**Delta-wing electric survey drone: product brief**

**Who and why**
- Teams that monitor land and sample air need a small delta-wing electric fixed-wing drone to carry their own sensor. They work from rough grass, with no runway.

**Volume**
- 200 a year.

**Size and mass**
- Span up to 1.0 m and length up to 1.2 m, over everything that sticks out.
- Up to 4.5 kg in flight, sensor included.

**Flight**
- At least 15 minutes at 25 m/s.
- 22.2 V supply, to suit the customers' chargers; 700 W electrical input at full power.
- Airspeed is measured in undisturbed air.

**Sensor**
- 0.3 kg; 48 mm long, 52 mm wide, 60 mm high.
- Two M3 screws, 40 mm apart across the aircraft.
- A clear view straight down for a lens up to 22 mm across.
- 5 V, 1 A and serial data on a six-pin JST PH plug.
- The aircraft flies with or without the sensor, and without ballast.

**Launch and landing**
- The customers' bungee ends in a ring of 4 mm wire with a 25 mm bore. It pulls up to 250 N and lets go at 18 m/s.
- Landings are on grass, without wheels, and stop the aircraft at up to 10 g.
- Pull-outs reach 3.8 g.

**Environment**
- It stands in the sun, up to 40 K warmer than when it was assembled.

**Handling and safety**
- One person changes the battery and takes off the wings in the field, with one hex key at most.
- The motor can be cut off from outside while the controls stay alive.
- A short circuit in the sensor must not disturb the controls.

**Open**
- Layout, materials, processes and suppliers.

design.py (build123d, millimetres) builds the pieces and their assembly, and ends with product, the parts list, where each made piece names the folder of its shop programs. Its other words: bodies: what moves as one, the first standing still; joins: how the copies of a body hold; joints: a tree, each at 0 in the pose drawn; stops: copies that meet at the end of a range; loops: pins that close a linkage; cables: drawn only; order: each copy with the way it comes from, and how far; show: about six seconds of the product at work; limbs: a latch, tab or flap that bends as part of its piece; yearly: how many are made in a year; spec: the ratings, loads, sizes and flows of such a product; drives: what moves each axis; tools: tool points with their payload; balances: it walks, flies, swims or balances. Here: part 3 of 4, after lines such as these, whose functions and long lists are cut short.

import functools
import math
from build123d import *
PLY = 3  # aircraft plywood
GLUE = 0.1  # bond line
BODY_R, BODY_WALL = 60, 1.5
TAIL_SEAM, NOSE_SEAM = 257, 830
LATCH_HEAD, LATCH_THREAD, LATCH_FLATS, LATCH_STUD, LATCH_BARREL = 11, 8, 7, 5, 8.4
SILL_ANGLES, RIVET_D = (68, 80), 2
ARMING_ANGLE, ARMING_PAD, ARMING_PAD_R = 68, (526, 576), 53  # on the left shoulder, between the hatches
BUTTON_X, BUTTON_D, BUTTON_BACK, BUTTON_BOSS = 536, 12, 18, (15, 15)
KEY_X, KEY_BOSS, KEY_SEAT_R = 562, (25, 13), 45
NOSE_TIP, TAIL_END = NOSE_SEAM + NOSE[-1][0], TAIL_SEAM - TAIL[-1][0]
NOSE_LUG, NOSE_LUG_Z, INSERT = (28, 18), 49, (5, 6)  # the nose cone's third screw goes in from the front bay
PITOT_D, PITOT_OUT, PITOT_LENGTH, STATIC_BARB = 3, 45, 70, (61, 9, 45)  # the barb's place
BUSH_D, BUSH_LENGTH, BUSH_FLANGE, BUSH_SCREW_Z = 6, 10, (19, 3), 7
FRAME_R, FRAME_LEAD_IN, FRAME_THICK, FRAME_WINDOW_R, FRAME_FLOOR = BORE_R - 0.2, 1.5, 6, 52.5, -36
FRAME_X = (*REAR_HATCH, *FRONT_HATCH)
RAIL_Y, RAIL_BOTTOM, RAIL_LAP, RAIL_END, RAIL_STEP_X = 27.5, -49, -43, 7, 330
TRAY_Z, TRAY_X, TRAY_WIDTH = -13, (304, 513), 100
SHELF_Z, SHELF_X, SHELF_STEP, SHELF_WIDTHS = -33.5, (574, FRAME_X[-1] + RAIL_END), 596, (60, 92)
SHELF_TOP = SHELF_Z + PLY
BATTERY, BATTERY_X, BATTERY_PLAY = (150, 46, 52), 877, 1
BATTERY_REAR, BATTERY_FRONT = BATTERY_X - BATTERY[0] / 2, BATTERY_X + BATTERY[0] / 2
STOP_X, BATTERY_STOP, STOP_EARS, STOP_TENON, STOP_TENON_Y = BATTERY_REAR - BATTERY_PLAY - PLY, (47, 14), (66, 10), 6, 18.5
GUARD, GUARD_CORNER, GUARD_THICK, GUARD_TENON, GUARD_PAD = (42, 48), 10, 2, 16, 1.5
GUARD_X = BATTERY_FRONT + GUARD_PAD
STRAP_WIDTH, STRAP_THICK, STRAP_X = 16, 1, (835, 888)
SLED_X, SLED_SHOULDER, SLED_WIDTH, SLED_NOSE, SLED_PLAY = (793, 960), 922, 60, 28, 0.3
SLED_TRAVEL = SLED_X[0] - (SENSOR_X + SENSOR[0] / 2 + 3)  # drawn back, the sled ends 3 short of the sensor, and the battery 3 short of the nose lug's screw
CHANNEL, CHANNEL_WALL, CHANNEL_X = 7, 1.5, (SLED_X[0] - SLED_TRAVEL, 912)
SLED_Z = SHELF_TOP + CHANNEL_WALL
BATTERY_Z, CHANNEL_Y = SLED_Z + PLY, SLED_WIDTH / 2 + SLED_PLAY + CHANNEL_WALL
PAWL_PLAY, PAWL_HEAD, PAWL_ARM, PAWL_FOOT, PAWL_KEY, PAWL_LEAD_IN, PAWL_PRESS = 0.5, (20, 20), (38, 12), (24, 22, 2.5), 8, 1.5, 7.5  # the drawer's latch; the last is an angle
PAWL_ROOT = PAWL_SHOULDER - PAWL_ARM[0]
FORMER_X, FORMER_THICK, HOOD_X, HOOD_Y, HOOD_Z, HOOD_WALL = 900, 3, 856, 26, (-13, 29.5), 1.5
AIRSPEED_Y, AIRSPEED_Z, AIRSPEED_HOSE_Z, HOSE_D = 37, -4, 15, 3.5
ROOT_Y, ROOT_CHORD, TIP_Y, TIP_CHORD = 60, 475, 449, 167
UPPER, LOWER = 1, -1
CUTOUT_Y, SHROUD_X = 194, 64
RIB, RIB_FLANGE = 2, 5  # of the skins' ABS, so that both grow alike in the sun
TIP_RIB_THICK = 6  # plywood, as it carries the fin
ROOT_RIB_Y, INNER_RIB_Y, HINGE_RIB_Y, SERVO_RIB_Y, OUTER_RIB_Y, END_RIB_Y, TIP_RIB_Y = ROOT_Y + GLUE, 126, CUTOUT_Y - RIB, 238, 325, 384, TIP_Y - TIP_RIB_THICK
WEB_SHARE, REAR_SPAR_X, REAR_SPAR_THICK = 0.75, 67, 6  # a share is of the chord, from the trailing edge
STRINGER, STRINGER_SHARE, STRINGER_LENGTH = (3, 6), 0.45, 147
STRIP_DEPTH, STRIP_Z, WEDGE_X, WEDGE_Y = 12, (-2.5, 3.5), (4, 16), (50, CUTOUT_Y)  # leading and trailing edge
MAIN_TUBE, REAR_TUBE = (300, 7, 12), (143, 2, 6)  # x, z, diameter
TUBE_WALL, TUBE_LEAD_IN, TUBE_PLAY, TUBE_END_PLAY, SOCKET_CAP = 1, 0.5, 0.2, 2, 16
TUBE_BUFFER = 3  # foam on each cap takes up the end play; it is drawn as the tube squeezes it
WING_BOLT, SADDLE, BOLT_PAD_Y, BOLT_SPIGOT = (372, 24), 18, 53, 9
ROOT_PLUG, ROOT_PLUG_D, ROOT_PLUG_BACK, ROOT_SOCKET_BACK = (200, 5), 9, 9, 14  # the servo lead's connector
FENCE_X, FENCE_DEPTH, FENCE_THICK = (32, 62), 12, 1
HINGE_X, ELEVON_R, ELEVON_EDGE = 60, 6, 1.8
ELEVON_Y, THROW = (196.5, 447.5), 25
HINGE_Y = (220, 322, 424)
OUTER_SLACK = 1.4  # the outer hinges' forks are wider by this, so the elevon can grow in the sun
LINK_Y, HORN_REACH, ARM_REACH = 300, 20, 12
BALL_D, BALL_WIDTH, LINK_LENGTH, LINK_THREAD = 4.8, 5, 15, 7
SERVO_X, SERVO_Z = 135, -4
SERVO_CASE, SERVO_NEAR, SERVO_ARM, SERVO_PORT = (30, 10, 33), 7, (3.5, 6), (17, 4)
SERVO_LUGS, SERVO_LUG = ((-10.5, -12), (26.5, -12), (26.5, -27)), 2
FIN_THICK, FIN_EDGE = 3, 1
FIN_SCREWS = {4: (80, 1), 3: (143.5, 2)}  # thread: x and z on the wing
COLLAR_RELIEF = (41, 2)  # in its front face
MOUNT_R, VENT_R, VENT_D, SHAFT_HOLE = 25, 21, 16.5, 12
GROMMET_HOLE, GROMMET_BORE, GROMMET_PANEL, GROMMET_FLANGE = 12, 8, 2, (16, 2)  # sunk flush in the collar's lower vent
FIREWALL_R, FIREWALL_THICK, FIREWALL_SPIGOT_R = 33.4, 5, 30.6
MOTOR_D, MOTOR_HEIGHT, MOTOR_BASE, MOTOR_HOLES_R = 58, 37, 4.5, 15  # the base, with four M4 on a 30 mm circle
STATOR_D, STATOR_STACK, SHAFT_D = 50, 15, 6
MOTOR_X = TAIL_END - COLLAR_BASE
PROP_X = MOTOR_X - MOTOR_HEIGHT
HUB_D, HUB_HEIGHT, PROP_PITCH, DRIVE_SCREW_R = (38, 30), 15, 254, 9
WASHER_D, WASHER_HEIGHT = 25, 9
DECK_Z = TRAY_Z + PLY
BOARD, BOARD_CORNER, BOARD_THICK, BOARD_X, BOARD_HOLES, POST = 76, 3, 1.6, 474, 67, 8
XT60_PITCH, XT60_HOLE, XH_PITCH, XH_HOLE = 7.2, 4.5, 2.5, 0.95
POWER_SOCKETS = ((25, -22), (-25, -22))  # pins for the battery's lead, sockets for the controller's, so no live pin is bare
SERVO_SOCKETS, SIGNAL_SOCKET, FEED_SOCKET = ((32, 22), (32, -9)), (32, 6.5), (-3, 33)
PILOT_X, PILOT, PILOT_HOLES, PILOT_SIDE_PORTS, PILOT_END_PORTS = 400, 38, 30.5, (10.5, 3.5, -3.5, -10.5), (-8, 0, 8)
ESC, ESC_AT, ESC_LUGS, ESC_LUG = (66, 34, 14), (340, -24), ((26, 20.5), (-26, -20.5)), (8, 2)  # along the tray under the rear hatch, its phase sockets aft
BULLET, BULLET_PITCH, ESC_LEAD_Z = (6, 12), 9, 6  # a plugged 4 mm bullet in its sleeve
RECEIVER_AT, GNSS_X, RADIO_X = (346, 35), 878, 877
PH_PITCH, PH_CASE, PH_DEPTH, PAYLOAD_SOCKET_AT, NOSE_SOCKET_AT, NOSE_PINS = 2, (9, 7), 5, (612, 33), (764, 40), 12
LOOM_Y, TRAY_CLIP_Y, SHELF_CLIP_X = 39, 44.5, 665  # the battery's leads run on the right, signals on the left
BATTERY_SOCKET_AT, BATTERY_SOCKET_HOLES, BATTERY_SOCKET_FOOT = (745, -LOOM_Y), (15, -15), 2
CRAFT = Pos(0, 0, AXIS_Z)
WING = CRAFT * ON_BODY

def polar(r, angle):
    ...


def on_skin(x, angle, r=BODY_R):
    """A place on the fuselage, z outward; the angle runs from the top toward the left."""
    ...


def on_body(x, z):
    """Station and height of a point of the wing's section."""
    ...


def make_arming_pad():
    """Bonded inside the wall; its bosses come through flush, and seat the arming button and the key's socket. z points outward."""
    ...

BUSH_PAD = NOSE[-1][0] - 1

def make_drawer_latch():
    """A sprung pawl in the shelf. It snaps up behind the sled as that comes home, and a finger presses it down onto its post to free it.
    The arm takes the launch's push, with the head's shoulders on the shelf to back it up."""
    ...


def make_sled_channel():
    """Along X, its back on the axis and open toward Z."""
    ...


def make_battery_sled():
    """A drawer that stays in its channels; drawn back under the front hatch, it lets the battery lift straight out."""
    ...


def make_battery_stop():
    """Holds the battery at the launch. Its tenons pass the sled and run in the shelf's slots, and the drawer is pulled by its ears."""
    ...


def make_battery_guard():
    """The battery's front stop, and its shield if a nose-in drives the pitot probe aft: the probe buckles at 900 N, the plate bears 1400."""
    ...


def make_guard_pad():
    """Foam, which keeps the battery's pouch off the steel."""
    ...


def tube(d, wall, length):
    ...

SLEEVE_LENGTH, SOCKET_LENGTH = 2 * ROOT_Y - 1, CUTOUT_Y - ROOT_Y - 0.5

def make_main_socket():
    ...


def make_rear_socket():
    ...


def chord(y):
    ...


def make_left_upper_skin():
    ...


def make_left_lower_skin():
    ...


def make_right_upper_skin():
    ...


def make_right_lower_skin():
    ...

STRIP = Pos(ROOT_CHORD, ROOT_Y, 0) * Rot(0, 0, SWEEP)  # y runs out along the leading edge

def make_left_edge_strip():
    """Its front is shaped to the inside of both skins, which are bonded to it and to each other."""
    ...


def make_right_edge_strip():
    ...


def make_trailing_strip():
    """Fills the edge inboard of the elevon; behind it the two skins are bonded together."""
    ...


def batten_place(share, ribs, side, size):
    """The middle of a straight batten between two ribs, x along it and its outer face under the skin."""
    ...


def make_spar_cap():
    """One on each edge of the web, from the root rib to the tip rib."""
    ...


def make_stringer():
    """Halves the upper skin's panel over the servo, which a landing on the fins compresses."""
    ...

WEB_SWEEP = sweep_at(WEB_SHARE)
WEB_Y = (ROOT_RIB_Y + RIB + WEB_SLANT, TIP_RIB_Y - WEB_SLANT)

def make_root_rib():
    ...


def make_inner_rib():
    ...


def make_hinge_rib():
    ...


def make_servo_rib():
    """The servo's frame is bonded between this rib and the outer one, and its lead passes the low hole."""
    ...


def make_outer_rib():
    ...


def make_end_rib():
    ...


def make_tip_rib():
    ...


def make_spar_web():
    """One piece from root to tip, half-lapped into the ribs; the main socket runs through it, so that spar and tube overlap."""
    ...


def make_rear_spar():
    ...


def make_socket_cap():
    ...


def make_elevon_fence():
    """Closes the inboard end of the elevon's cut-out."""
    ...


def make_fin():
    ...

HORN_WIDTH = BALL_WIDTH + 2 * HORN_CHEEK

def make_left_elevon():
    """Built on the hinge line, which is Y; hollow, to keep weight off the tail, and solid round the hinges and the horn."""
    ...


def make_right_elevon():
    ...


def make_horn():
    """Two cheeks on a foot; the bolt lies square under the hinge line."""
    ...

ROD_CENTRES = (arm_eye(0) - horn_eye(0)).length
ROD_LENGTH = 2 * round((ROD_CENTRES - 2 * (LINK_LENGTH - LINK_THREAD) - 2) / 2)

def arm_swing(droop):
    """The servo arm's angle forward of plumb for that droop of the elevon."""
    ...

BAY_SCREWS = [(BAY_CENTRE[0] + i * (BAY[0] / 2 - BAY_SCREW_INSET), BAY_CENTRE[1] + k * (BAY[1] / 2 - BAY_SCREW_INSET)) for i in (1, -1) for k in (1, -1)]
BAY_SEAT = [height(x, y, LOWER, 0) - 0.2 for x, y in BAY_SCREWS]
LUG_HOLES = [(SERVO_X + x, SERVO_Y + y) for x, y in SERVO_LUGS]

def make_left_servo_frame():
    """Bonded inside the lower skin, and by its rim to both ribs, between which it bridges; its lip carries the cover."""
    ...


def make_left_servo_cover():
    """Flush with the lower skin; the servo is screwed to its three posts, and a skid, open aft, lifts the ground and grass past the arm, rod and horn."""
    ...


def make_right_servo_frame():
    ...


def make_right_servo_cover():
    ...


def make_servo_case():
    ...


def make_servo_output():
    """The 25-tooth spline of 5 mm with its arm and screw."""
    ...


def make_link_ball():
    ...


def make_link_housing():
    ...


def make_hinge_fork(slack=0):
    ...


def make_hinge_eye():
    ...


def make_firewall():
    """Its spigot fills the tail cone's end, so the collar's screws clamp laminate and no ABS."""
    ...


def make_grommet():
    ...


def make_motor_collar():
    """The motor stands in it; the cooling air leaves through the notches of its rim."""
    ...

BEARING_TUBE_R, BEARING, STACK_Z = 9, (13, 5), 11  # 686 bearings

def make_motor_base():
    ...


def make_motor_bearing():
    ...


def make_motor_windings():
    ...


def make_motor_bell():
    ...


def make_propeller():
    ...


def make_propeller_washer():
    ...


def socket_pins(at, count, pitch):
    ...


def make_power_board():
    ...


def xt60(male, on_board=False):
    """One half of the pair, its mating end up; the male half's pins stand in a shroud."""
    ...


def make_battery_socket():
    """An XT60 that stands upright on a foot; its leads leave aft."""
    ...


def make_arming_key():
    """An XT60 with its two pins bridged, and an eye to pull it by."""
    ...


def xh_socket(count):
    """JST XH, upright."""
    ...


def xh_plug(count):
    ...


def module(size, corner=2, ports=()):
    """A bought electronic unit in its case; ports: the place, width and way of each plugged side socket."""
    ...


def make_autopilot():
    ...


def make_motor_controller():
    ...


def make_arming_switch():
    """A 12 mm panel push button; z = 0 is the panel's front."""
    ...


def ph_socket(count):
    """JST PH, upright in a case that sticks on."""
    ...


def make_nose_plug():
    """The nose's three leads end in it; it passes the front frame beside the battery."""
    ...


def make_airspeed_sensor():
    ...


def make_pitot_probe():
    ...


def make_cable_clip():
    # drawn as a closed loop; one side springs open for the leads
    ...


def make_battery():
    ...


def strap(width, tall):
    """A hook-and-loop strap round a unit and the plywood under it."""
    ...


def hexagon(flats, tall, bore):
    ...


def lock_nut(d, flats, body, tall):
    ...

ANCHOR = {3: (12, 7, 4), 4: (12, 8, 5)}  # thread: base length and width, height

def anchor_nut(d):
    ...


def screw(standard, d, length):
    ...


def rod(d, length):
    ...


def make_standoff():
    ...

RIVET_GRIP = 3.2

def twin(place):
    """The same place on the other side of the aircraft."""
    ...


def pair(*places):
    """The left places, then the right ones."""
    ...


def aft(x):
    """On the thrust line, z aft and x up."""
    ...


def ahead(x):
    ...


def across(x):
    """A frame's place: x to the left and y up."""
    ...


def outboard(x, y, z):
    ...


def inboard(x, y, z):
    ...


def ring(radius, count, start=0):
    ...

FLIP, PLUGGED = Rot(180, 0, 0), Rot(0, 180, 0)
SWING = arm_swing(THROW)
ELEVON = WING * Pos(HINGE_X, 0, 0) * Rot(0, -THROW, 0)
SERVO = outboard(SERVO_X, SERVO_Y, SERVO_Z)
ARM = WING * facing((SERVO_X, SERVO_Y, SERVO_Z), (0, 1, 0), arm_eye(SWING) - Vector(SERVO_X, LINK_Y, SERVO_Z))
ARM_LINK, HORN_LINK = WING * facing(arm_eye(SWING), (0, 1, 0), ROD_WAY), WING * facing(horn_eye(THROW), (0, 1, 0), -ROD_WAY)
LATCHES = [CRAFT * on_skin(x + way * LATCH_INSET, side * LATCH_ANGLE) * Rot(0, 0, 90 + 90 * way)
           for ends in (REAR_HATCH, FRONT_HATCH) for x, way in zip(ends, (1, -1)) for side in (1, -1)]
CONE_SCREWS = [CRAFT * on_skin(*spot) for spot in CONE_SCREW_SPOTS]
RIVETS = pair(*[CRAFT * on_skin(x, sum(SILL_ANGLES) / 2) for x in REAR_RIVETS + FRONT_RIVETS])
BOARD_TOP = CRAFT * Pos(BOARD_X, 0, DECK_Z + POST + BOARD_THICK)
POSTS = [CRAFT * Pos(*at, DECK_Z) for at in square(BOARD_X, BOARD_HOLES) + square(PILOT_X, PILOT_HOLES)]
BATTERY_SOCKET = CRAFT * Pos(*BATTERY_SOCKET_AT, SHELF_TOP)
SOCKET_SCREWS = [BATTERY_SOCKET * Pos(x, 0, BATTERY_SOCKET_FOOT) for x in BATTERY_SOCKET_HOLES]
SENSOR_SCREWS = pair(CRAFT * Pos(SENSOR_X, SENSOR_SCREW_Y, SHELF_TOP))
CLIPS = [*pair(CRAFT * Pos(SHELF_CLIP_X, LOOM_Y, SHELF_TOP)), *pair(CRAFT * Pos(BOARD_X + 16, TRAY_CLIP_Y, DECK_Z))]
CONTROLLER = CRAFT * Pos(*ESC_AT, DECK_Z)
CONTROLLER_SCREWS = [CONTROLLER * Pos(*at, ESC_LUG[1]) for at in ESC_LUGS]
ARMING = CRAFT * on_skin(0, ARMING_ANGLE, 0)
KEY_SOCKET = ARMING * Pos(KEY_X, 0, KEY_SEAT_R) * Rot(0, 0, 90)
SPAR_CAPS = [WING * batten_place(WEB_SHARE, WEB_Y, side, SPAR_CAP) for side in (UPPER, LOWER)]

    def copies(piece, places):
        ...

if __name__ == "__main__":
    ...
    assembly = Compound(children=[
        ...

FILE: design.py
        ahead(NOSE_SEAM + BUSH_PAD) * Pos(BUSH_SCREW_Z, 0, 0) * screw("ISO4762", 2, 12),  # Bush screw-1
        ahead(NOSE_TIP + PITOT_OUT) * make_pitot_probe(),  # Pitot probe-1
        aft(FORMER_X) * Pos(AIRSPEED_Z, AIRSPEED_Y, 0) * make_airspeed_sensor(),  # Airspeed sensor-1

        aft(TAIL_END + FIREWALL_THICK) * make_firewall(),  # Firewall-1
        aft(MOTOR_X + GROMMET_FLANGE[1]) * Pos(-VENT_R, 0, 0) * make_grommet(),  # Grommet-1
        aft(TAIL_END) * make_motor_collar(),  # Motor collar-1
        *copies(screw("ISO4762", 4, 10), [ahead(TAIL_END + FIREWALL_THICK) * p for p in ring(MOUNT_R, 4, 45)]),  # Collar screw
        *copies(screw("ISO10642", 4, 8), [ahead(TAIL_END - COLLAR_RELIEF[1]) * p for p in ring(MOTOR_HOLES_R, 4, 45)]),  # Motor screw
        aft(MOTOR_X) * make_motor_base(),  # Motor base-1
        aft(MOTOR_X) * make_motor_windings(),  # Motor windings-1
        *copies(make_motor_bearing(), [aft(MOTOR_X), aft(MOTOR_X - STACK_Z - STATOR_STACK + BEARING[1])]),  # Motor bearing
        aft(MOTOR_X) * make_motor_bell(),  # Motor bell-1
        aft(PROP_X) * make_propeller(),  # Propeller-1
        aft(PROP_X - HUB_HEIGHT) * make_propeller_washer(),  # Propeller washer-1
        aft(PROP_X - HUB_HEIGHT - WASHER_HEIGHT) * Rot(0, 0, 30) * lock_nut(6, 10, 5.2, 7),  # Propeller nut-1
        *copies(screw("ISO4762", 3, 30), [aft(PROP_X - HUB_HEIGHT - WASHER_HEIGHT) * p for p in ring(DRIVE_SCREW_R, 2)]),  # Drive screw

        WING * make_left_upper_skin(),  # Left upper skin-1
        WING * make_left_lower_skin(),  # Left lower skin-1
        twin(WING) * make_right_upper_skin(),  # Right upper skin-1
        twin(WING) * make_right_lower_skin(),  # Right lower skin-1
        *copies(make_root_rib(), pair(WING * Pos(0, ROOT_RIB_Y + RIB / 2, 0))),  # Root rib
        *copies(make_inner_rib(), pair(WING * Pos(0, INNER_RIB_Y + RIB / 2, 0))),  # Inner rib
        *copies(make_hinge_rib(), pair(WING * Pos(0, HINGE_RIB_Y + RIB / 2, 0))),  # Hinge rib
        *copies(make_servo_rib(), pair(WING * Pos(0, SERVO_RIB_Y + RIB / 2, 0))),  # Servo rib
        *copies(make_outer_rib(), pair(WING * Pos(0, OUTER_RIB_Y + RIB / 2, 0))),  # Outer rib
        *copies(make_end_rib(), pair(WING * Pos(0, END_RIB_Y + RIB / 2, 0))),  # End rib
        *copies(make_tip_rib(), pair(WING * Pos(0, TIP_RIB_Y + TIP_RIB_THICK / 2, 0))),  # Tip rib
        *copies(make_spar_web(), pair(WING * Pos(WEB_SHARE * chord(WEB_Y[0]), WEB_Y[0], 0) * Rot(0, 0, 90 + WEB_SWEEP))),  # Spar web
        *copies(make_rear_spar(), pair(WING * Pos(REAR_SPAR_X + REAR_SPAR_THICK / 2, CUTOUT_Y, 0) * Rot(0, 0, 90))),  # Rear spar
        *copies(make_spar_cap(), pair(*SPAR_CAPS)),  # Spar cap
        *copies(make_stringer(), pair(WING * batten_place(STRINGER_SHARE, (HINGE_RIB_Y, OUTER_RIB_Y + RIB), UPPER, STRINGER))),  # Stringer
        WING * STRIP * make_left_edge_strip(),  # Left edge strip-1
        twin(WING * STRIP) * make_right_edge_strip(),  # Right edge strip-1
        *copies(make_trailing_strip(), pair(WING * Pos(0, sum(WEDGE_Y) / 2, 0))),  # Trailing strip
        *copies(make_main_socket(), pair(outboard(MAIN_TUBE[0], CUTOUT_Y - SOCKET_LENGTH, MAIN_TUBE[1]))),  # Main socket
        *copies(make_rear_socket(), pair(outboard(REAR_TUBE[0], CUTOUT_Y - SOCKET_LENGTH, REAR_TUBE[1]))),  # Rear socket
        *copies(make_socket_cap(), pair(*[outboard(x, CUTOUT_Y, z) for x, z, _ in (MAIN_TUBE, REAR_TUBE)])),  # Socket cap
        *copies(rod(MAIN_TUBE[2], TUBE_END_PLAY), pair(outboard(MAIN_TUBE[0], CUTOUT_Y, MAIN_TUBE[1]))),  # Main buffer
        *copies(rod(REAR_TUBE[2], TUBE_END_PLAY), pair(outboard(REAR_TUBE[0], CUTOUT_Y, REAR_TUBE[1]))),  # Rear buffer
        *copies(anchor_nut(4), pair(outboard(WING_BOLT[0], ROOT_RIB_Y + RIB, WING_BOLT[1]))),  # Root nut
        *copies(make_elevon_fence(), pair(WING * Pos(0, CUTOUT_Y + GLUE + FENCE_THICK / 2, 0))),  # Elevon fence
        *copies(make_fin(), pair(CRAFT * Pos(0, TIP_Y + FIN_THICK / 2, 0))),  # Fin
        *copies(screw("ISO7380", 4, 16), pair(outboard(FIN_SCREWS[4][0], TIP_Y + FIN_THICK, FIN_SCREWS[4][1]))),  # Rear fin screw
        *copies(screw("ISO7380", 3, 16), pair(outboard(FIN_SCREWS[3][0], TIP_Y + FIN_THICK, FIN_SCREWS[3][1]))),  # Front fin screw
        *copies(anchor_nut(4), pair(inboard(FIN_SCREWS[4][0], TIP_RIB_Y, FIN_SCREWS[4][1]))),  # Rear fin nut
        *copies(anchor_nut(3), pair(inboard(FIN_SCREWS[3][0], TIP_RIB_Y, FIN_SCREWS[3][1]))),  # Front fin nut

        ELEVON * make_left_elevon(),  # Left elevon-1
        twin(ELEVON) * make_right_elevon(),  # Right elevon-1
        *copies(make_hinge_fork(), pair(WING * Pos(HINGE_X, HINGE_Y[1], 0))),  # Hinge fork
        *copies(make_hinge_eye(), pair(ELEVON * Pos(0, HINGE_Y[1], 0) * Rot(0, 180, 0))),  # Hinge eye
        *copies(make_hinge_fork(OUTER_SLACK), pair(*[WING * Pos(HINGE_X, y, 0) for y in HINGE_Y[::2]])),  # Outer hinge fork
        *copies(make_hinge_eye(), pair(*[ELEVON * Pos(0, y, 0) * Rot(0, 180, 0) for y in HINGE_Y[::2]])),  # Outer hinge eye

        *copies(make_horn(), pair(ELEVON * Pos(0, LINK_Y, 0))),  # Horn
        *copies(screw("ISO4762", 2, 12), pair(HORN_LINK * Pos(0, 0, HORN_WIDTH / 2))),  # Horn bolt
        *copies(lock_nut(2, 4, 1.6, 2.2), pair(HORN_LINK * FLIP * Pos(0, 0, HORN_WIDTH / 2))),  # Horn nut
        *copies(make_link_ball(), pair(ARM_LINK, HORN_LINK)),  # Link ball
        *copies(make_link_housing(), pair(ARM_LINK, HORN_LINK)),  # Link housing
        *copies(rod(2, ROD_LENGTH), pair(ARM_LINK * Rot(0, 90, 0) * Pos(0, 0, (ROD_CENTRES + ROD_LENGTH) / 2))),  # Pushrod
        *copies(screw("ISO4762", 2, 8), pair(ARM_LINK * Pos(0, 0, BALL_WIDTH / 2))),  # Arm screw
        *copies(make_servo_case(), pair(SERVO)),  # Servo case
        *copies(make_servo_output(), pair(ARM)),  # Servo output
        WING * make_left_servo_frame(),  # Left servo frame-1
        twin(WING) * make_right_servo_frame(),  # Right servo frame-1
        WING * make_left_servo_cover(),  # Left servo cover-1
        twin(WING) * make_right_servo_cover(),  # Right servo cover-1
        *copies(screw("TAPPING", 2.2, 6.5), pair(*[WING * Pos(*at, SERVO_Z + SERVO_LUG / 2) for at in LUG_HOLES])),  # Servo screw
        *copies(screw("TAPPING", 2.2, 6.5), pair(*[WING * Pos(*at, z) * FLIP for at, z in zip(BAY_SCREWS, BAY_SEAT)])),  # Cover screw

        *copies(make_sled_channel(), pair(CRAFT * Pos(sum(CHANNEL_X) / 2, CHANNEL_Y, SHELF_TOP + CHANNEL / 2) * Rot(90, 0, 0))),  # Sled channel
        CRAFT * Pos(0, 0, SLED_Z) * make_battery_sled(),  # Battery sled-1
        CRAFT * make_drawer_latch(),  # Drawer latch-1
        across(STOP_X) * Pos(0, BATTERY_Z, 0) * make_battery_stop(),  # Battery stop-1
        across(GUARD_X) * Pos(0, BATTERY_Z, 0) * make_battery_guard(),  # Battery guard-1
        across(BATTERY_FRONT) * Pos(0, BATTERY_Z, 0) * make_guard_pad(),  # Guard pad-1
        CRAFT * Pos(BATTERY_X, 0, BATTERY_Z) * make_battery(),  # Battery-1
        *copies(strap(*BATTERY[1:]), [CRAFT * Pos(x, 0, BATTERY_Z) for x in STRAP_X]),  # Battery strap
        BATTERY_SOCKET * make_battery_socket(),  # Battery socket-1
        BATTERY_SOCKET * Pos(0, 0, BATTERY_SOCKET_FOOT + 24) * Rot(0, 0, 90) * PLUGGED * xt60(male=False),  # Battery plug-1
        *copies(screw("ISO7380", 3, 10), SOCKET_SCREWS),  # Socket screw
        *copies(anchor_nut(3), [p * Pos(0, 0, -BATTERY_SOCKET_FOOT - PLY) * FLIP for p in SOCKET_SCREWS]),  # Socket nut
        *copies(screw("ISO7380", 3, 8), SENSOR_SCREWS),  # Sensor screw
        *copies(anchor_nut(3), [p * Pos(0, 0, -PLY) * FLIP for p in SENSOR_SCREWS]),  # Sensor nut
        CRAFT * Pos(*PAYLOAD_SOCKET_AT, SHELF_TOP) * ph_socket(6),  # Payload socket-1
        CRAFT * Pos(*NOSE_SOCKET_AT, SHELF_TOP) * ph_socket(NOSE_PINS),  # Nose socket-1
        CRAFT * Pos(*NOSE_SOCKET_AT, SHELF_TOP + PH_CASE[1] - PH_DEPTH) * make_nose_plug(),  # Nose plug-1
        *copies(make_standoff(), POSTS[:4]),  # Standoff
        *copies(tube(8, 2.5, POST), POSTS[4:]),  # Damper
        *copies(screw("ISO7380", 3, 6), [p * Pos(0, 0, -PLY) * FLIP for p in POSTS]),  # Post screw
        BOARD_TOP * Pos(0, 0, -BOARD_THICK) * make_power_board(),  # Power board-1
        *copies(screw("ISO7380", 3, 5), [p * Pos(0, 0, POST + BOARD_THICK) for p in POSTS[:4]]),  # Board screw
        BOARD_TOP * Pos(*POWER_SOCKETS[0]) * xt60(male=True, on_board=True),  # Supply socket-1
        BOARD_TOP * Pos(*POWER_SOCKETS[0], 24) * PLUGGED * xt60(male=False),  # Supply plug-1
        BOARD_TOP * Pos(*POWER_SOCKETS[1]) * xt60(male=False, on_board=True),  # Controller socket-1
        BOARD_TOP * Pos(*POWER_SOCKETS[1], 24) * PLUGGED * xt60(male=True),  # Controller plug-1
        *copies(xh_socket(3), [BOARD_TOP * Pos(*at) for at in SERVO_SOCKETS]),  # Servo socket
        *copies(xh_plug(3), [BOARD_TOP * Pos(*at, 2) for at in SERVO_SOCKETS]),  # Servo plug
        BOARD_TOP * Pos(*SIGNAL_SOCKET) * xh_socket(6),  # Signal socket-1
        BOARD_TOP * Pos(*SIGNAL_SOCKET, 2) * xh_plug(6),  # Signal plug-1
        BOARD_TOP * Pos(*FEED_SOCKET) * Rot(0, 0, 90) * xh_socket(2),  # Feed socket-1
        BOARD_TOP * Pos(*FEED_SOCKET, 2) * Rot(0, 0, 90) * xh_plug(2),  # Feed plug-1
        CRAFT * Pos(PILOT_X, 0, DECK_Z + POST) * make_autopilot(),  # Autopilot-1
        *copies(screw("ISO7380", 3, 6), [p * Pos(0, 0, POST + 3) for p in POSTS[4:]]),  # Autopilot screw
        CONTROLLER * make_motor_controller(),  # Motor controller-1
        *copies(screw("ISO7380", 3, 10), CONTROLLER_SCREWS),  # Controller screw
        *copies(anchor_nut(3), [p * Pos(0, 0, -ESC_LUG[1] - PLY) * FLIP for p in CONTROLLER_SCREWS]),  # Controller nut
        CRAFT * Pos(*RECEIVER_AT, DECK_Z) * module((30, 18, 8), 2, [(15, 0, 6, 0)]),  # Radio receiver-1
        ARMING * make_arming_pad(),  # Arming pad-1
        ARMING * Pos(BUTTON_X, 0, BODY_R) * make_arming_switch(),  # Arming switch-1
        ARMING * Pos(BUTTON_X, 0, ARMING_PAD_R - 3) * hexagon(14, 3, BUTTON_D),  # Switch nut-1
        KEY_SOCKET * xt60(male=False),  # Arming socket-1
        KEY_SOCKET * Pos(0, 0, 24) * PLUGGED * make_arming_key(),  # Arming key-1
        CRAFT * Pos(GNSS_X, 0, HOOD_Z[1] + HOOD_WALL) * module((36, 36, 14), 12, [(-18, 0, 9, 0)]),  # Satellite receiver-1
        CRAFT * Pos(RADIO_X, -HOOD_Y - HOOD_WALL, 0) * Rot(90, 0, 0) * module((44, 24, 10), 2, [(-22, 0, 9, 0)]),  # Telemetry radio-1
        *copies(make_cable_clip(), CLIPS),  # Cable clip
    ])


# ---------------------------------------------------------------- product

def made(name, material, finish=None):
    return {name: {"folder": name.lower().replace(" ", "_"), "material": material, **({"finish": finish} if finish else {})}}


def bought(what, material, finish, grams, *threads):
    return {"bought": what, "material": material, "finish": finish, "grams": grams, **({"threads": list(threads)} if threads else {})}


def thread(male, d, start, end):
    pitch = {2: 0.4, 3: 0.5, 4: 0.7, 6: 1, 8: 0.75, 12: 0.75}[d]
    return {"male": male, "d": d, "pitch": pitch, "from": list(start), "to": list(end)}


def named(name, *numbers):
    return [f"{name}-{k}" for k in numbers]


def first(count, name):
    return named(name, *range(1, count + 1))


def of_side(k, name, each=1):
    """The copies of a piece on the left (k = 1) or right (k = 2) wing."""
    return named(name, *range(each * (k - 1) + 1, each * k + 1))


def point(place):
    return [round(v, 3) for v in place.position]


def way(place, sign=1):
    return [round(sign * v, 5) for v in Plane(place).z_dir]


def put(copies, source=None, travel=30, **more):
    step = {"put": [copies] if isinstance(copies, str) else list(copies), **more}
    return {**step, "from": list(source), "travel": travel} if source else step


def lead(d, finish, *corners, leaves="airframe"):
    """A cable along straight runs between corners (station, offset, height), bent at a little over three diameters."""
    spots, through = [(CRAFT * Pos(*p)).position for p in corners], []
    runs = [(b - a).normalized() for a, b in zip(spots, spots[1:])]
    for spot, before, after in zip(spots, [runs[0], *runs], [*runs, runs[-1]]):
        setback = 3.1 * d * math.tan(math.radians(before.get_angle(after)) / 2)
        through += [(spot - before * setback, before), (spot + after * setback, after)] if setback > 0.1 else [(spot, after)]
    return {"d": d, "finish": finish, "through": [["airframe" if k else leaves, [round(v, 2) for v in spot], [round(v, 4) for v in run]] for k, (spot, run) in enumerate(through)]}


def in_wing(x, y, z, side):
    station, level = on_body(x, z)
    return station, side * y, level


SERVO_TRAVEL, NEUTRAL = math.floor(10 * (SWING - arm_swing(-THROW))) / 10, round(SWING, 1)
SIDES = {1: "Left", 2: "Right"}
MOTOR = "brushless outrunner motor 5015, 560 KV, 6S, 45 A, shaft M6"
SERVO_UNIT = "flat wing servo 30 x 10 x 35, metal gears, plug-in lead, 6 V 1.6 A, 0.7 N m"
LATCH, HINGE, LINK = "quarter-turn cam latch M8, double-D barrel 7 across flats, grip 9, with detents", "pinned hinge point 3 mm", "ball link M2, ball 4.8"
OUTER_HINGE = "pinned hinge point 3 mm, sintered to order, fork slot 3.1 for an eye of 1.5"
ROOT_CONNECTOR = "blind-mate connector pair 9 mm, keyed, 3 pins, 5 A"
ARMING_XT60 = "XT60 connector pair as an arming key, its plug bridged, 60 A"
BUTTON = "panel push button 12 mm, momentary, with ring lamp, 3.3 V, IP67"
XH2, XH3, XH6 = (f"JST XH connector pair, {count} pins" for count in (2, 3, 6))
NOSE_CONNECTOR = f"JST PH connector pair, {NOSE_PINS} pins, 2 A, its socket in a self-adhesive case"
FOOT_XT60 = "XT60 connector pair, upright on a screw foot, 60 A"
UP, DOWN, FORE, BACK = (0, 0, 1), (0, 0, -1), (1, 0, 0), (-1, 0, 0)
WING_UP, WING_FORE = way(WING), way(WING * Rot(0, 90, 0))
WING_DOWN, WING_BACK = way(WING, -1), way(WING * Rot(0, 90, 0), -1)
ELEVON_FORE, ELEVON_DOWN = way(ELEVON * Rot(0, 90, 0)), way(ELEVON, -1)

# Screws that end in plain metal threads (motor, collar, propeller, servo arms, nose lug, posts) are set with thread locker, which no join names
pieces = {
    **made("Centre body", "ABS", "gloss black paint"), **made("Belly strip", "ABS", "black plastic"),
    **made("Rear hatch", "ABS", "gloss black paint"), **made("Front hatch", "ABS", "gloss black paint"),
    **made("Rear sill", "ABS", "black plastic"), **made("Front sill", "ABS", "black plastic"),
    **made("Nose cone", "ABS", "gloss white paint"), **made("Tail cone", "ABS", "gloss white paint"),
    **made("Fin", "plywood", "black paint"), **made("Elevon fence", "ABS", "black plastic"), **made("Battery guard", "stainless steel 304"),
    **made("Sensor window", "PC", "clear"), **made("Drawer latch", "PA12", "white plastic"), **made("Sled channel", "aluminium 6063-T6"), **made("Power board", "FR4"),
    **made("Launch hook", "PA12", "black plastic"), **made("Arming pad", "PA12", "black plastic"),
    **made("Spar cap", "spruce"), **made("Stringer", "spruce"), **made("Trailing strip", "spruce", "white paint"),
    **made("Pitot bush", "aluminium 6061-T6", "black anodised"), **made("Firewall", "phenolic laminate", "black plastic"),
    **made("Motor collar", "aluminium 6061-T6", "black anodised"), **made("Propeller washer", "aluminium 6061-T6", "black anodised"),
    "Sill rivet": {"bought": f"RIVET {RIVET_D}x{RIVET_GRIP}", "finish": "blackened steel"},
    "Cone screw": {"bought": "ISO7380 M3x8", "finish": "blackened steel"}, "Bush screw": {"bought": "ISO4762 M2x12", "finish": "blackened steel"},
    "Lug screw": {"bought": "ISO7380 M4x12"}, "Lug insert": {"bought": f"INSERT M4x{INSERT[1]}"},
    "Collar screw": {"bought": "ISO4762 M4x10"}, "Motor screw": {"bought": "ISO10642 M4x8"},
    "Propeller nut": {"bought": "ISO7040 M6"}, "Drive screw": {"bought": "ISO4762 M3x30", "finish": "blackened steel"},
    "Rear fin screw": {"bought": "ISO7380 M4x16", "finish": "stainless steel"}, "Front fin screw": {"bought": "ISO7380 M3x16", "finish": "stainless steel"},
    "Horn bolt": {"bought": "ISO4762 M2x12"}, "Horn nut": {"bought": "ISO10511 M2"}, "Arm screw": {"bought": "ISO4762 M2x8"}, "Pushrod": {"bought": f"ROD M2x{ROD_LENGTH}"},
    "Servo screw": {"bought": "TAPPING 2.2x6.5"}, "Cover screw": {"bought": "TAPPING 2.2x6.5"},
    "Socket screw": {"bought": "ISO7380 M3x10"}, "Sensor screw": {"bought": "ISO7380 M3x8"}, "Hook screw": {"bought": "ISO10642 M4x20", "finish": "stainless steel"},
    "Post screw": {"bought": "ISO7380 M3x6"}, "Board screw": {"bought": "ISO7380 M3x5"}, "Autopilot screw": {"bought": "ISO7380 M3x6"}, "Controller screw": {"bought": "ISO7380 M3x10"},
    "Wing thumb screw": bought("knurled thumb screw M4 x 16, with collar, head 16 x 9.5", "stainless steel 303", "stainless steel", 9, thread(True, 4, (0, 0, 0), (0, 0, -16))),
    "Root nut": bought("bonded anchor nut M4, free running", "stainless steel 304", "stainless steel", 1.3, thread(False, 4, (0, 0, 0), (0, 0, ANCHOR[4][2]))),
    "Standoff": bought("hexagon standoff M3 x 8, female-female, 5.5 across flats, brass", "brass", "brass", 1.4, thread(False, 3, (0, 0, 0), (0, 0, 4)), thread(False, 3, (0, 0, 8), (0, 0, 4))),
    "Guard pad": bought(f"self-adhesive foam pad {GUARD[0]} x {GUARD[1]} x {GUARD_PAD}", "EPDM foam", "black rubber", 0.5),
    "Damper": bought("rubber buffer mount 8 x 8 M3, two tapped holes", "rubber and steel", "black rubber", 1.2, thread(False, 3, (0, 0, 0), (0, 0, 3.6)), thread(False, 3, (0, 0, 8), (0, 0, 4.4))),
    "Latch barrel": bought(LATCH, "aluminium", "stainless steel", 0.9, thread(True, 8, (0, 0, 0), (0, 0, -LATCH_BARREL))),
    "Latch stud": bought(LATCH, "steel", "blackened steel", 1.6),
    "Latch nut": bought(LATCH, "aluminium", "aluminium", 0.2, thread(False, 8, (0, 0, 0), (0, 0, 2))),
    "Latch cam": bought(LATCH, "steel", "zinc steel", 1.2),
    "Motor base": bought(MOTOR, "aluminium 7075", "black anodised", 18, *[thread(False, 4, (*at, 0), (*at, MOTOR_BASE)) for at in (polar(MOTOR_HOLES_R, 45 + 90 * k) for k in range(4))]),
    "Motor windings": bought(MOTOR, "copper on silicon steel", "copper", 105),
    "Motor bearing": bought(MOTOR, "bearing steel", "steel", 2.6),
    "Motor bell": bought(MOTOR, "aluminium and steel", "black anodised", 88, thread(True, 6, (0, 0, MOTOR_X), (0, 0, MOTOR_X - 14)), *[thread(False, 3, (x, 0, MOTOR_HEIGHT), (x, 0, MOTOR_HEIGHT - 7)) for x in (DRIVE_SCREW_R, -DRIVE_SCREW_R)]),
    "Propeller": bought("pusher propeller 10 x 10 inch, two blades, bore 6", "carbon-filled nylon", "#141a26 plastic", 30),
    "Servo case": bought(SERVO_UNIT, "aluminium", "aluminium", 26),
    "Servo output": bought(SERVO_UNIT, "aluminium", "red anodised", 2, thread(False, 2, (ARM_REACH, 0, SERVO_ARM[1]), (ARM_REACH, 0, SERVO_ARM[0]))),
    "Hinge fork": bought(HINGE, "PA6", "white plastic", 0.2), "Hinge eye": bought(HINGE, "PA6", "white plastic", 0.2),
    "Outer hinge fork": bought(OUTER_HINGE, "PA12", "white plastic", 0.2), "Outer hinge eye": bought(OUTER_HINGE, "PA12", "white plastic", 0.2),
    "Link ball": bought(LINK, "brass", "brass", 0.4),
    "Link housing": bought(LINK, "PA6", "black plastic", 0.3, thread(False, 2, (LINK_LENGTH, 0, 0), (LINK_LENGTH - LINK_THREAD, 0, 0))),
    "Battery": bought("lithium polymer battery pack 6S, 22.2 V 5 Ah, 45 C, with balance lead, protection and thermistor", "lithium polymer", "blue plastic", 780),
    "Battery strap": {**bought("hook-and-loop strap 16 x 250", "fabric", "black fabric", 3), "flexible": True},
    "Battery socket": bought(FOOT_XT60, "PA6", "yellow plastic", 5), "Battery plug": bought(FOOT_XT60, "PA6", "yellow plastic", 3.5),
    **{f"{name} {half}": bought(f"XT60 connector pair, {kind} on the board, 60 A", "PA6 and brass", "yellow plastic", 3.5) for name, kind in (("Supply", "male"), ("Controller", "female")) for half in ("socket", "plug")},
    "Arming socket": bought(ARMING_XT60, "PA6 and brass", "yellow plastic", 3.5), "Arming key": bought(ARMING_XT60, "PA6 and brass", "red plastic", 5),
    "Root socket": bought(ROOT_CONNECTOR, "PA6 and brass", "black plastic", 1.5), "Root plug": bought(ROOT_CONNECTOR, "PA6 and brass", "black plastic", 1.5),
    "Payload socket": bought("JST PH socket, 6 pins, 2 A, in a self-adhesive case, 5 V 1 A and serial data", "PA6 and brass", "white plastic", 1.5),
    "Nose socket": bought(NOSE_CONNECTOR, "PA6 and brass", "white plastic", 2.5), "Nose plug": bought(NOSE_CONNECTOR, "PA6 and brass", "white plastic", 1),
    "Feed socket": bought(XH2, "PA6 and brass", "white plastic", 0.2), "Feed plug": bought(XH2, "PA6 and brass", "white plastic", 0.2),
    "Servo socket": bought(XH3, "PA6 and brass", "white plastic", 0.3), "Servo plug": bought(XH3, "PA6 and brass", "white plastic", 0.3),
    "Signal socket": bought(XH6, "PA6 and brass", "white plastic", 0.6), "Signal plug": bought(XH6, "PA6 and brass", "white plastic", 0.6),
    "Motor controller": bought("brushless speed controller 6S 60 A, with input capacitors, screw lugs and 4 mm bullet sockets", "aluminium", "red anodised", 62),
    "Autopilot": bought("autopilot module 5 V 1.5 W, inertial sensors and barometer, holes 30.5", "ABS", "dark grey plastic", 22),
    "Radio receiver": bought("radio control receiver module 2.4 GHz, 5 V 0.3 W", "ABS", "dark grey plastic", 6),
    "Telemetry radio": bought("telemetry radio module 5 V 0.5 W, internal aerial", "ABS", "dark grey plastic", 16),
    "Satellite receiver": bought("satellite receiver module, 5 V 0.3 W", "ABS", "dark grey plastic", 22),
    "Arming switch": bought(BUTTON, "aluminium", "black anodised", 6, thread(True, BUTTON_D, (0, 0, 0), (0, 0, -12))),
    "Switch nut": bought(BUTTON, "brass", "nickel", 1.4, thread(False, BUTTON_D, (0, 0, 0), (0, 0, 3))),
    "Airspeed sensor": bought("differential pressure sensor module 7 kPa, 5 V", "ABS", "dark grey plastic", 4),
    "Grommet": {**bought("rubber grommet for a 12 mm hole, 12 x 8, 2 mm panel", "rubber", "black rubber", 1), "flexible": True},
    "Cable clip": bought("self-adhesive cable clip 11 x 5", "PA6", "white plastic", 0.5),
    "Pitot probe": bought("pitot-static probe 3 x 70", "stainless steel 304", "blackened steel", 5),
}
for name, d in (("Cone nut", 3), ("Socket nut", 3), ("Sensor nut", 3), ("Controller nut", 3), ("Front fin nut", 3), ("Rear fin nut", 4), ("Hook nut", 4)):
    pieces[name] = bought(f"bonded self-locking anchor nut M{d}", "stainless steel 304", "stainless steel", d / 3, thread(False, d, (0, 0, 0), (0, 0, ANCHOR[d][2])))
for name in ("Frame", "Rail", "Avionics tray", "Sensor shelf", "Battery sled", "Battery stop", "Tip rib", "Spar web", "Rear spar", "Socket cap"):
    pieces |= made(name, "plywood")
for name in ("Root rib", "Inner rib", "Hinge rib", "Servo rib", "Outer rib", "End rib"):
    pieces |= made(name, "ABS", "white plastic")
for name in ("Wing bolt pad", "Root socket pad", "Hook block", "Horn", "Nose lug", "Nose former", "Hatch rib"):
    pieces |= made(name, "PA12", "white plastic")
for name, (_, _, d) in (("Main", MAIN_TUBE), ("Rear", REAR_TUBE)):
    pieces[f"{name} buffer"] = bought(f"self-adhesive foam disc {d} x {TUBE_BUFFER}", "EPDM foam", "black rubber", 0.1)
    pieces |= made(f"{name} tube", "aluminium 7075-T6") | made(f"{name} sleeve", "aluminium 6061-T6") | made(f"{name} socket", "aluminium 6061-T6")
for name in SIDES.values():
    pieces |= made(f"{name} upper skin", "ABS", "gloss white paint") | made(f"{name} lower skin", "ABS", "gloss white paint") | made(f"{name} elevon", "PA12", "gloss white paint")
    pieces |= made(f"{name} servo frame", "PA12", "white plastic") | made(f"{name} servo cover", "PA12", "white plastic") | made(f"{name} edge strip", "spruce")

bodies = {"airframe": ["Centre body-1"], "propeller": ["Motor bell-1", "Propeller-1", "Propeller washer-1", "Propeller nut-1", *first(2, "Drive screw")]}
# The propeller starts only once the hook has let go, and is braked before a landing. It stops at any angle: a blade that hangs low
# meets the ground, so it is a wearing part, changed with one nut and two screws.
joints = [{"name": "propeller", "type": "hinge", "on": "airframe", "moves": "propeller", "at": point(aft(PROP_X)), "axis": BACK}]
drives = [{"joint": "propeller", "by": ["Motor windings-1", "Motor bell-1"], "rated": 0.5, "peak": 0.7, "speed": 63000, "brake": False}]
loops = []
bodies["battery"] = ["Battery sled-1", "Battery stop-1", "Battery guard-1", "Guard pad-1", "Battery-1", *first(2, "Battery strap")]
joints += [{"name": "balance", "type": "slide", "on": "airframe", "moves": "battery", "at": point(CRAFT * Pos(STOP_X, 0, SLED_Z)), "axis": FORE,
            "range": [-SLED_TRAVEL, 0], "after": {"front hatch": 60, "drawer latch": PAWL_PRESS}, "holds_by": ["Drawer latch-1", "Battery sled-1"]}]
stops = [{"joint": "balance", "at": at, "between": ["Battery stop-1", "Sensor shelf-1"]} for at in (-SLED_TRAVEL, 0)]
stops += [{"joint": "drawer latch", "at": PAWL_PRESS, "between": ["drawer latch", "Hook block-1"]}]
limbs = [{"name": "drawer latch", "of": "Drawer latch-1", "box": [[PAWL_ROOT + GLUE, -PAWL_HEAD[1], SHELF_Z - 1], [SLED_X[0], PAWL_HEAD[1], BATTERY_Z + PLY]],
          "at": point(CRAFT * Pos(PAWL_ROOT, 0, SHELF_Z + PLY / 2)), "axis": [0, 1, 0], "range": [0, PAWL_PRESS]}]

glued = [("Centre body-1", c) for c in (*first(4, "Frame"), "Belly strip-1", "Hook block-1", "Arming pad-1")]
glued += [("Centre body-1", c) for name in ("Rear sill", "Front sill", "Wing bolt pad", "Root socket pad") for c in first(2, name)]
glued += [(rail, c) for rail in first(2, "Rail") for c in (*named("Frame", 2, 3), "Avionics tray-1", "Sensor shelf-1", "Main sleeve-1", "Rear sleeve-1")]
glued += [("Tail cone-1", c) for c in (*first(4, "Cone nut"), "Firewall-1")] + [("Nose cone-1", c) for c in (*named("Cone nut", 5, 6), "Nose former-1", "Nose lug-1")]
glued += [("Pitot bush-1", "Pitot probe-1"), ("Belly strip-1", "Sensor window-1"), ("Arming pad-1", "Arming socket-1"), ("Front hatch-1", "Hatch rib-1")]
glued += [("Battery sled-1", c) for c in ("Battery stop-1", "Battery guard-1")] + [("Battery guard-1", "Guard pad-1")] + [("Hook block-1", c) for c in ("Frame-4", *first(2, "Hook nut"))]
glued += [("Sensor shelf-1", c) for name in ("Sled channel", "Socket nut", "Sensor nut") for c in first(2, name)] + [("Sensor shelf-1", "Drawer latch-1")]
glued += [("Avionics tray-1", c) for c in first(2, "Controller nut")]
glued += [("Avionics tray-1", c) for c in ("Radio receiver-1", *named("Cable clip", 3, 4))] + [("Sensor shelf-1", c) for c in ("Payload socket-1", "Nose socket-1", *first(2, "Cable clip"))]
glued += [("Nose former-1", c) for c in ("Airspeed sensor-1", "Telemetry radio-1", "Satellite receiver-1")]
joins = [[c, "Power board-1", "solder"] for c in ("Supply socket-1", "Controller socket-1", *first(2, "Servo socket"), "Signal socket-1", "Feed socket-1")]
joins += [[band, c, "tie"] for band in first(2, "Battery strap") for c in ("Battery-1", "Battery sled-1")]
joins += [["Grommet-1", "Motor collar-1", "snap"], ["Lug insert-1", "Nose lug-1", "press"]]  # the insert is melted in

# The crutch goes in dry, until its first frame meets the tail cone's spigot and tongue; the sleeves pin it, and glue is then run in round the frames.
UNHOOK = (0, 0, RAIL_BOTTOM - FRAME_FLOOR - 0.5)
order = [
    put("Centre body-1"),
    {"group": "tail", "steps": [
        put("Tail cone-1"), put("Firewall-1", FORE, 220),
        *[put(f"Cone nut-{k}", path=[way(CONE_SCREWS[k - 1], -3), (30, 0, 0)]) for k in (1, 2, 3, 4)],
        {"group": "motor", "steps": [
            put(["Motor base-1", "Motor windings-1", *first(2, "Motor bearing"), "Motor bell-1"]),
            {"group": "collar", "steps": [put("Motor collar-1"), put("Grommet-1", BACK)]},
            put("@collar", FORE), put(first(4, "Motor screw"), FORE)]},
        put("@motor", BACK), put(first(4, "Collar screw"), FORE, 220)]},
    put("@tail", BACK), *[put(f"Cone screw-{k}", way(CONE_SCREWS[k - 1])) for k in (1, 2, 3, 4)],
    {"group": "crutch", "steps": [
        put("Sensor shelf-1"), put([*first(2, "Socket nut"), *first(2, "Sensor nut"), "Drawer latch-1"], DOWN), put(first(2, "Rail"), DOWN),
        put("Frame-4", path=[UNHOOK, (30, 0, 0)]), *[put(f"Frame-{k}", path=[UNHOOK, (FRAME_X[0] - FRAME_X[k - 1] - 30, 0, 0)]) for k in (3, 2, 1)],
        {"group": "tray", "steps": [put("Avionics tray-1"), put(first(4, "Standoff") + first(4, "Damper"), UP), put(first(8, "Post screw") + first(2, "Controller nut"), DOWN)]},
        put("@tray", UP, 80),
        put(first(2, "Sled channel"), FORE, 200),
        {"group": "sled", "steps": [put("Battery sled-1"), put("Battery guard-1", UP), put("Guard pad-1", BACK)]},
        put("@sled", FORE, 150), put("Battery stop-1", UP),
        {"group": "block", "steps": [put("Hook block-1"), put(first(2, "Hook nut"), UP)]},
        put("@block", DOWN),
        put(["Battery socket-1", "Payload socket-1", "Nose socket-1", *first(4, "Cable clip")], UP), put(first(2, "Socket screw") + first(2, "Sensor screw"), UP)]},
    put("@crutch", FORE, 620),
    put("Main sleeve-1", (0, 1, 0), 140), put("Rear sleeve-1", (0, 1, 0), 140),
    {"group": "belly", "steps": [put("Belly strip-1"), put("Sensor window-1", UP)]},
    put("@belly", DOWN), put("Launch hook-1", DOWN), put(first(2, "Hook screw"), DOWN),
    {"group": "arming", "steps": [put("Arming pad-1"), put(["Arming switch-1", "Arming socket-1"], way(ARMING)), put("Switch nut-1", way(ARMING, -1))]},
    put("@arming", path=[way(ARMING, -20), (100, 0, 0), (0, 0, 90)]),
    *[put(f"{name}-{k}", path=[(0, (-1) ** k * 12, 0), (0, 0, 90)]) for name in ("Wing bolt pad", "Rear sill", "Front sill") for k in SIDES],
    *[put(f"Sill rivet-{k}", way(place)) for k, place in enumerate(RIVETS, 1)],
    *[put(f"{name}-{k}", (0, -(-1) ** k, 0)) for name in ("Root socket pad", "Root socket") for k in SIDES],
    put("Motor controller-1", UP, 90), put(first(2, "Controller screw"), UP, 90),
    {"group": "board", "steps": [put("Power board-1"), put(["Supply socket-1", "Controller socket-1", *first(2, "Servo socket"), "Signal socket-1", "Feed socket-1"], UP)]},
    put("@board", UP, 90), put(first(4, "Board screw"), UP, 90),
    put("Autopilot-1", UP, 90), put(first(4, "Autopilot screw"), UP, 90), put("Radio receiver-1", UP, 90),
    put("Main tube-1", (0, 1, 0), 300), put("Rear tube-1", (0, 1, 0), 300),
]

for k, side in SIDES.items():
    low, sign = side.lower(), 1 if k == 1 else -1
    out, inward = (0, sign, 0), (0, -sign, 0)
    here = (lambda place: place) if k == 1 else twin
    upper, lower, elevon, frame, cover = (f"{side} {name}-1" for name in ("upper skin", "lower skin", "elevon", "servo frame", "servo cover"))
    root, inner, hinge, outer, tip, web, spar, stringer, wedge = (f"{name}-{k}" for name in ("Root rib", "Inner rib", "Hinge rib", "Outer rib", "Tip rib", "Spar web", "Rear spar", "Stringer", "Trailing strip"))
    servo_rib, end_rib = f"Servo rib-{k}", f"End rib-{k}"
    lapped = [inner, hinge, servo_rib, outer, end_rib]
    strip, (top_cap, bottom_cap) = f"{side} edge strip-1", of_side(k, "Spar cap", 2)
    sockets, caps, forks, eyes = [f"Main socket-{k}", f"Rear socket-{k}"], of_side(k, "Socket cap", 2), of_side(k, "Hinge fork") + of_side(k, "Outer hinge fork", 2), of_side(k, "Hinge eye") + of_side(k, "Outer hinge eye", 2)
    balls, housings = of_side(k, "Link ball", 2), of_side(k, "Link housing", 2)
    buffered = list(zip(caps, (f"Main buffer-{k}", f"Rear buffer-{k}")))
    bodies |= {f"{low} servo arm": [f"Servo output-{k}", balls[0], f"Arm screw-{k}"], f"{low} pushrod": [f"Pushrod-{k}", *housings],
               f"{low} elevon": [elevon, *eyes, f"Horn-{k}", balls[1], f"Horn bolt-{k}", f"Horn nut-{k}"]}
    joints += [
        {"name": f"{low} servo", "type": "hinge", "on": "airframe", "moves": f"{low} servo arm", "at": point(here(SERVO)), "axis": [0, 1, 0], "range": [0, SERVO_TRAVEL]},
        {"name": f"{low} link", "type": "hinge", "on": f"{low} servo arm", "moves": f"{low} pushrod", "at": point(here(ARM_LINK)), "axis": [0, 1, 0]},
        {"name": f"{low} elevon", "type": "hinge", "on": "airframe", "moves": f"{low} elevon", "at": point(here(ELEVON * Pos(0, HINGE_Y[1], 0))), "axis": [0, 1, 0], "range": [0, 2 * THROW]}]
    loops += [{"between": [f"{low} pushrod", f"{low} elevon"], "at": point(here(HORN_LINK)), "axis": [0, 1, 0]}]
    drives += [{"joint": f"{low} servo", "by": [f"Servo case-{k}", f"Servo output-{k}"], "rated": 0.25, "peak": 0.7, "speed": 500, "brake": False}]
    glued += [(shell, c) for shell in (upper, lower) for c in (root, *lapped, tip, spar, strip, wedge)] + [(upper, lower), (upper, stringer)] + [(frame, c) for c in (lower, servo_rib, outer)]
    glued += [(upper, top_cap), (lower, bottom_cap)] + [(web, c) for c in (top_cap, bottom_cap, root, *lapped, tip, sockets[0])]
    glued += [(tube_, c) for tube_ in sockets for c in (root, inner, hinge)] + [(strip, c) for c in (root, *lapped, tip)]
    glued += [(hinge, c) for c in (*caps, spar, f"Elevon fence-{k}")] + [(spar, c) for c in (servo_rib, outer, end_rib, tip, *forks)] + [(f"Root socket pad-{k}", f"Root socket-{k}"), *buffered]
    glued += [(root, f"Root nut-{k}"), (root, f"Root plug-{k}"), (tip, f"Rear fin nut-{k}"), (tip, f"Front fin nut-{k}")] + [(elevon, c) for c in (*eyes, f"Horn-{k}")]
    order += [
        {"group": f"{low} wing", "steps": [
            put(lower), put([frame, wedge], WING_UP),
            {"group": f"{low} ribs", "steps": [
                put(web), put(lapped, WING_UP, 50), put(sockets, inward, 140),
                *[{"group": cap.lower(), "steps": [put(cap), put(buffer, inward)]} for cap, buffer in buffered], *[put(f"@{cap.lower()}", out) for cap in caps],
                {"group": f"{low} root", "steps": [put(root), put([f"Root nut-{k}", f"Root plug-{k}"], out)]},
                put(f"@{low} root", inward, 15), put([top_cap, stringer], WING_UP), put(bottom_cap, WING_DOWN), put(spar, WING_BACK, 10), put(strip, WING_FORE),
                {"group": f"{low} tip", "steps": [put(tip), put([f"Rear fin nut-{k}", f"Front fin nut-{k}"], inward)]},
                put(f"@{low} tip", out)]},
            put(f"@{low} ribs", WING_UP, 60), put(upper, WING_UP, 60), put(f"Elevon fence-{k}", out, 10),
            {"group": f"{low} flap", "steps": [put(elevon), put(f"Horn-{k}", ELEVON_DOWN), *[put([fork, eye], ELEVON_FORE) for fork, eye in zip(forks, eyes)]]},
            put(f"@{low} flap", WING_BACK, 80),
            {"group": f"{low} servo", "steps": [
                put(cover),
                {"group": f"{low} servo unit", "steps": [
                    put([f"Servo case-{k}", f"Servo output-{k}"]),
                    {"group": f"{low} rod", "steps": [put(f"Pushrod-{k}"), put([housings[0], balls[0]], way(here(ARM_LINK) * Rot(0, 90, 0), -1)), put([housings[1], balls[1]], way(here(ARM_LINK) * Rot(0, 90, 0)))]},
                    put(f"@{low} rod", WING_DOWN), put(f"Arm screw-{k}", out, 10)]},
                put(f"@{low} servo unit", WING_UP), put(of_side(k, "Servo screw", 3), WING_UP)]},
            put(f"@{low} servo", WING_DOWN, 40), put(of_side(k, "Cover screw", 4), WING_DOWN),
            put(f"Horn bolt-{k}", out), put(f"Horn nut-{k}", inward),
            put(f"Fin-{k}", out), put([f"Rear fin screw-{k}", f"Front fin screw-{k}"], out)]},
        put(f"@{low} wing", out, 180), put(f"Wing thumb screw-{k}", inward, 25)]

order += [
    put(["Supply plug-1", "Controller plug-1", *first(2, "Servo plug"), "Signal plug-1", "Feed plug-1"], UP, 70),
    put("Battery-1", path=[(0, 0, BATTERY_STOP[1] + 0.5), (-SLED_TRAVEL, 0, 0), (0, 0, 80)]), put(first(2, "Battery strap"), in_place="threaded"),  # in use it is changed through the front hatch, with the drawer back
    {"group": "nose", "steps": [
        put("Nose cone-1"),
        {"group": "pitot", "steps": [put("Pitot bush-1"), put("Pitot probe-1", BACK, 80)]},
        put("@pitot", BACK, 250), put("Bush screw-1", FORE),
        {"group": "former", "steps": [put("Nose former-1"), put("Airspeed sensor-1", BACK, 60), put("Satellite receiver-1", UP), put("Telemetry radio-1", (0, -1, 0))]},
        put("@former", BACK, 110),
        {"group": "lug", "steps": [put("Nose lug-1"), put("Lug insert-1", BACK)]},
        put("@lug", BACK),
        *[put(f"Cone nut-{k}", path=[way(CONE_SCREWS[k - 1], -3), (-30, 0, 0)]) for k in (5, 6)]]},
    put("@nose", FORE, 160), put("Lug screw-1", BACK), *[put(f"Cone screw-{k}", way(CONE_SCREWS[k - 1])) for k in (5, 6)],
    put(["Nose plug-1", "Battery plug-1"], UP, 90)]

for name, numbers, under in (("Rear hatch", (1, 2, 3, 4), []), ("Front hatch", (5, 6, 7, 8), ["Hatch rib-1"])):
    low, steps = name.lower(), [put(f"{name}-1"), *[put(c, DOWN) for c in under]]
    bodies[low] = [f"{name}-1", *under, *named("Latch barrel", *numbers), *named("Latch nut", *numbers)]
    joints += [{"name": low, "type": "slide", "on": "airframe", "moves": low, "at": point(LATCHES[numbers[0] - 1]), "axis": UP, "range": [0, 60], "comes_out": True, "holds_by": "hand", "after": {f"latch {k}": 90 for k in numbers}}]  # its latches hold it shut, and the hand only once they are open
    order += [{"group": low, "steps": steps}, put(f"@{low}", UP, 60)]  # it goes on with its latches open, which are then turned shut; the order leaves them as drawn
    for k in numbers:
        place = LATCHES[k - 1]
        bodies[f"latch {k}"] = [f"Latch stud-{k}", f"Latch cam-{k}"]
        joints += [{"name": f"latch {k}", "type": "hinge", "on": low, "moves": f"latch {k}", "at": point(place), "axis": way(place, 1 if k % 4 in (1, 0) else -1), "range": [0, 90], "holds_by": [f"Latch barrel-{k}", f"Latch stud-{k}"]}]
        steps += [put([f"Latch barrel-{k}", f"Latch stud-{k}"], way(place)), put(f"Latch nut-{k}", way(place, -1), 10), put(f"Latch cam-{k}", way(place, -1), 10)]

order += [put("Propeller-1", BACK, 40), put("Propeller washer-1", BACK), put("Propeller nut-1", BACK), put(first(2, "Drive screw"), BACK, 40), put("Arming key-1", way(ARMING))]

# Supply rails
#   22.2 V: battery (its own protection and thermistor) > battery plug, which cuts everything when pulled > power board's shunt, 12 AWG; from there
#     45 A: 60 A fuse > arming key, in the skin, which cuts the motor when pulled and leaves the controls alive > speed controller, 12 AWG
#     6 V, 5 A: its own 3 A fuse > step-down converter > a 2.5 A fuse for each of the two servos, 1.6 A each at stall
#     5 V, 5 A: its own 3 A fuse > second converter > autopilot, and through it the receiver, telemetry radio, satellite receiver and airspeed sensor, 0.6 A in all
#     5 V, 1 A, for the payload alone: its own 1 A fuse > short-circuit-proof converter module > 1.25 A fuse > feed socket, so no payload can pull the controls down
# Motor: speed controller (60 A, sensorless, brakes electrically), three 14 AWG phase leads, plugged in under the rear hatch, through the grommet in the lower vent; throttle lead from the autopilot
# Servos: own driver and position sensor; three 22 AWG cores each, with a loop of slack at the bay > root connector > power board, which passes on the autopilot's pulses
# Arming switch, in the skin: three cores (3.3 V, contact, lamp) to the autopilot, which holds the throttle and the servos' pulses off until it is pressed; the receiver's cut-off does the same
# Battery current and voltage: power board > six-core lead > autopilot. Airspeed: two hoses from the pitot probe > sensor > four-core lead > autopilot
# Nose: the four-core leads of airspeed sensor, satellite receiver and telemetry radio end in one plug under the front hatch, which is pulled before the cone comes off
# Payload: socket beside its seat; two 22 AWG cores > feed socket; serial data and trigger > four-core lead > autopilot
POWER_D, PHASE_D, SIGNAL_D, CORE_D = 4, 3.5, 2, 1.3
BOARD_Z, PORT_Z, LEDGE_Z, UNDER_Z, OVER_Z, LOOP_Z = DECK_Z + POST + BOARD_THICK, DECK_Z + POST + 5, SHELF_TOP + 3.3, TRAY_Z - 1.5, 16, 38
PORT = PILOT / 2 + 3
ESC_FRONT, BULLET_X, ESC_Z = ESC_AT[0] + ESC[0] / 2, ESC_AT[0] - ESC[0] / 2 - BULLET[1], DECK_Z + ESC_LEAD_Z


def at_arming(x, r, aside=0):
    return tuple((on_skin(x, ARMING_ANGLE, r) * Pos(0, aside, 0)).position)


cables = []
for pole, finish in ((1, "red rubber"), (-1, "black rubber")):
    x, y, z = BATTERY_SOCKET_AT[0] + pole * XT60_PITCH / 2, -LOOM_Y - pole * 2.1, 13 - 3 * pole
    inlet, foot = (BOARD_X + POWER_SOCKETS[0][0], POWER_SOCKETS[0][1] - pole * XT60_PITCH / 2), BATTERY_SOCKET_AT[0] - 8
    cables += [
        lead(POWER_D, finish, (BATTERY_REAR + 8, -BATTERY[1] / 2, z), (BATTERY_REAR - 8, -LOOM_Y, z), (x, -LOOM_Y, z), (x, -LOOM_Y, SHELF_TOP + BATTERY_SOCKET_FOOT + 24), leaves="battery"),
        lead(POWER_D, finish, (foot, y, LEDGE_Z + 4), (foot - 12, y, LEDGE_Z + 4), (foot - 40, y, LEDGE_Z), (606, y, LEDGE_Z), (578, y, 10), (542, y, 10),
             (524, inlet[1], LOOP_Z), (*inlet, LOOP_Z), (*inlet, BOARD_Z + 24))]
plus, minus = socket_pins((BOARD_X + POWER_SOCKETS[1][0], POWER_SOCKETS[1][1]), 2, XT60_PITCH)
key_in, key_out, esc_plus, esc_minus = KEY_X - XT60_PITCH / 2, KEY_X + XT60_PITCH / 2, ESC_AT[1] - 12, ESC_AT[1] - 6
cables += [
    lead(POWER_D, "red rubber", (*plus, BOARD_Z + 24), (*plus, LOOP_Z + 8), (500, 4, 34), (540, 4, OVER_Z), at_arming(key_in, 28), at_arming(key_in, KEY_SEAT_R)),
    lead(POWER_D, "red rubber", at_arming(key_out, KEY_SEAT_R), at_arming(key_out, 28), (key_out, -20, ESC_Z), (535, -TRAY_CLIP_Y, DECK_Z + 3.6), (425, -TRAY_CLIP_Y, DECK_Z + 3.6),
         (ESC_FRONT + 16, esc_plus, ESC_Z), (ESC_FRONT, esc_plus, ESC_Z)),
    lead(POWER_D, "black rubber", (*minus, BOARD_Z + 24), (*minus, LOOP_Z), (424, esc_minus, LOOP_Z), (400, esc_minus, ESC_Z), (ESC_FRONT, esc_minus, ESC_Z))]
for k, finish in ((-1, "red rubber"), (0, "yellow rubber"), (1, "black rubber")):
    (z, y), lane = polar(2.1, 120 * k), ESC_AT[1] + BULLET_PITCH * k
    cables += [lead(PHASE_D, finish, (BULLET_X, lane, ESC_Z), (TAIL_SEAM, lane, ESC_Z), (150, y, z - VENT_R), (MOTOR_X - STACK_Z + 2.5, y, z - VENT_R))]
station, level = on_body(*ROOT_PLUG)
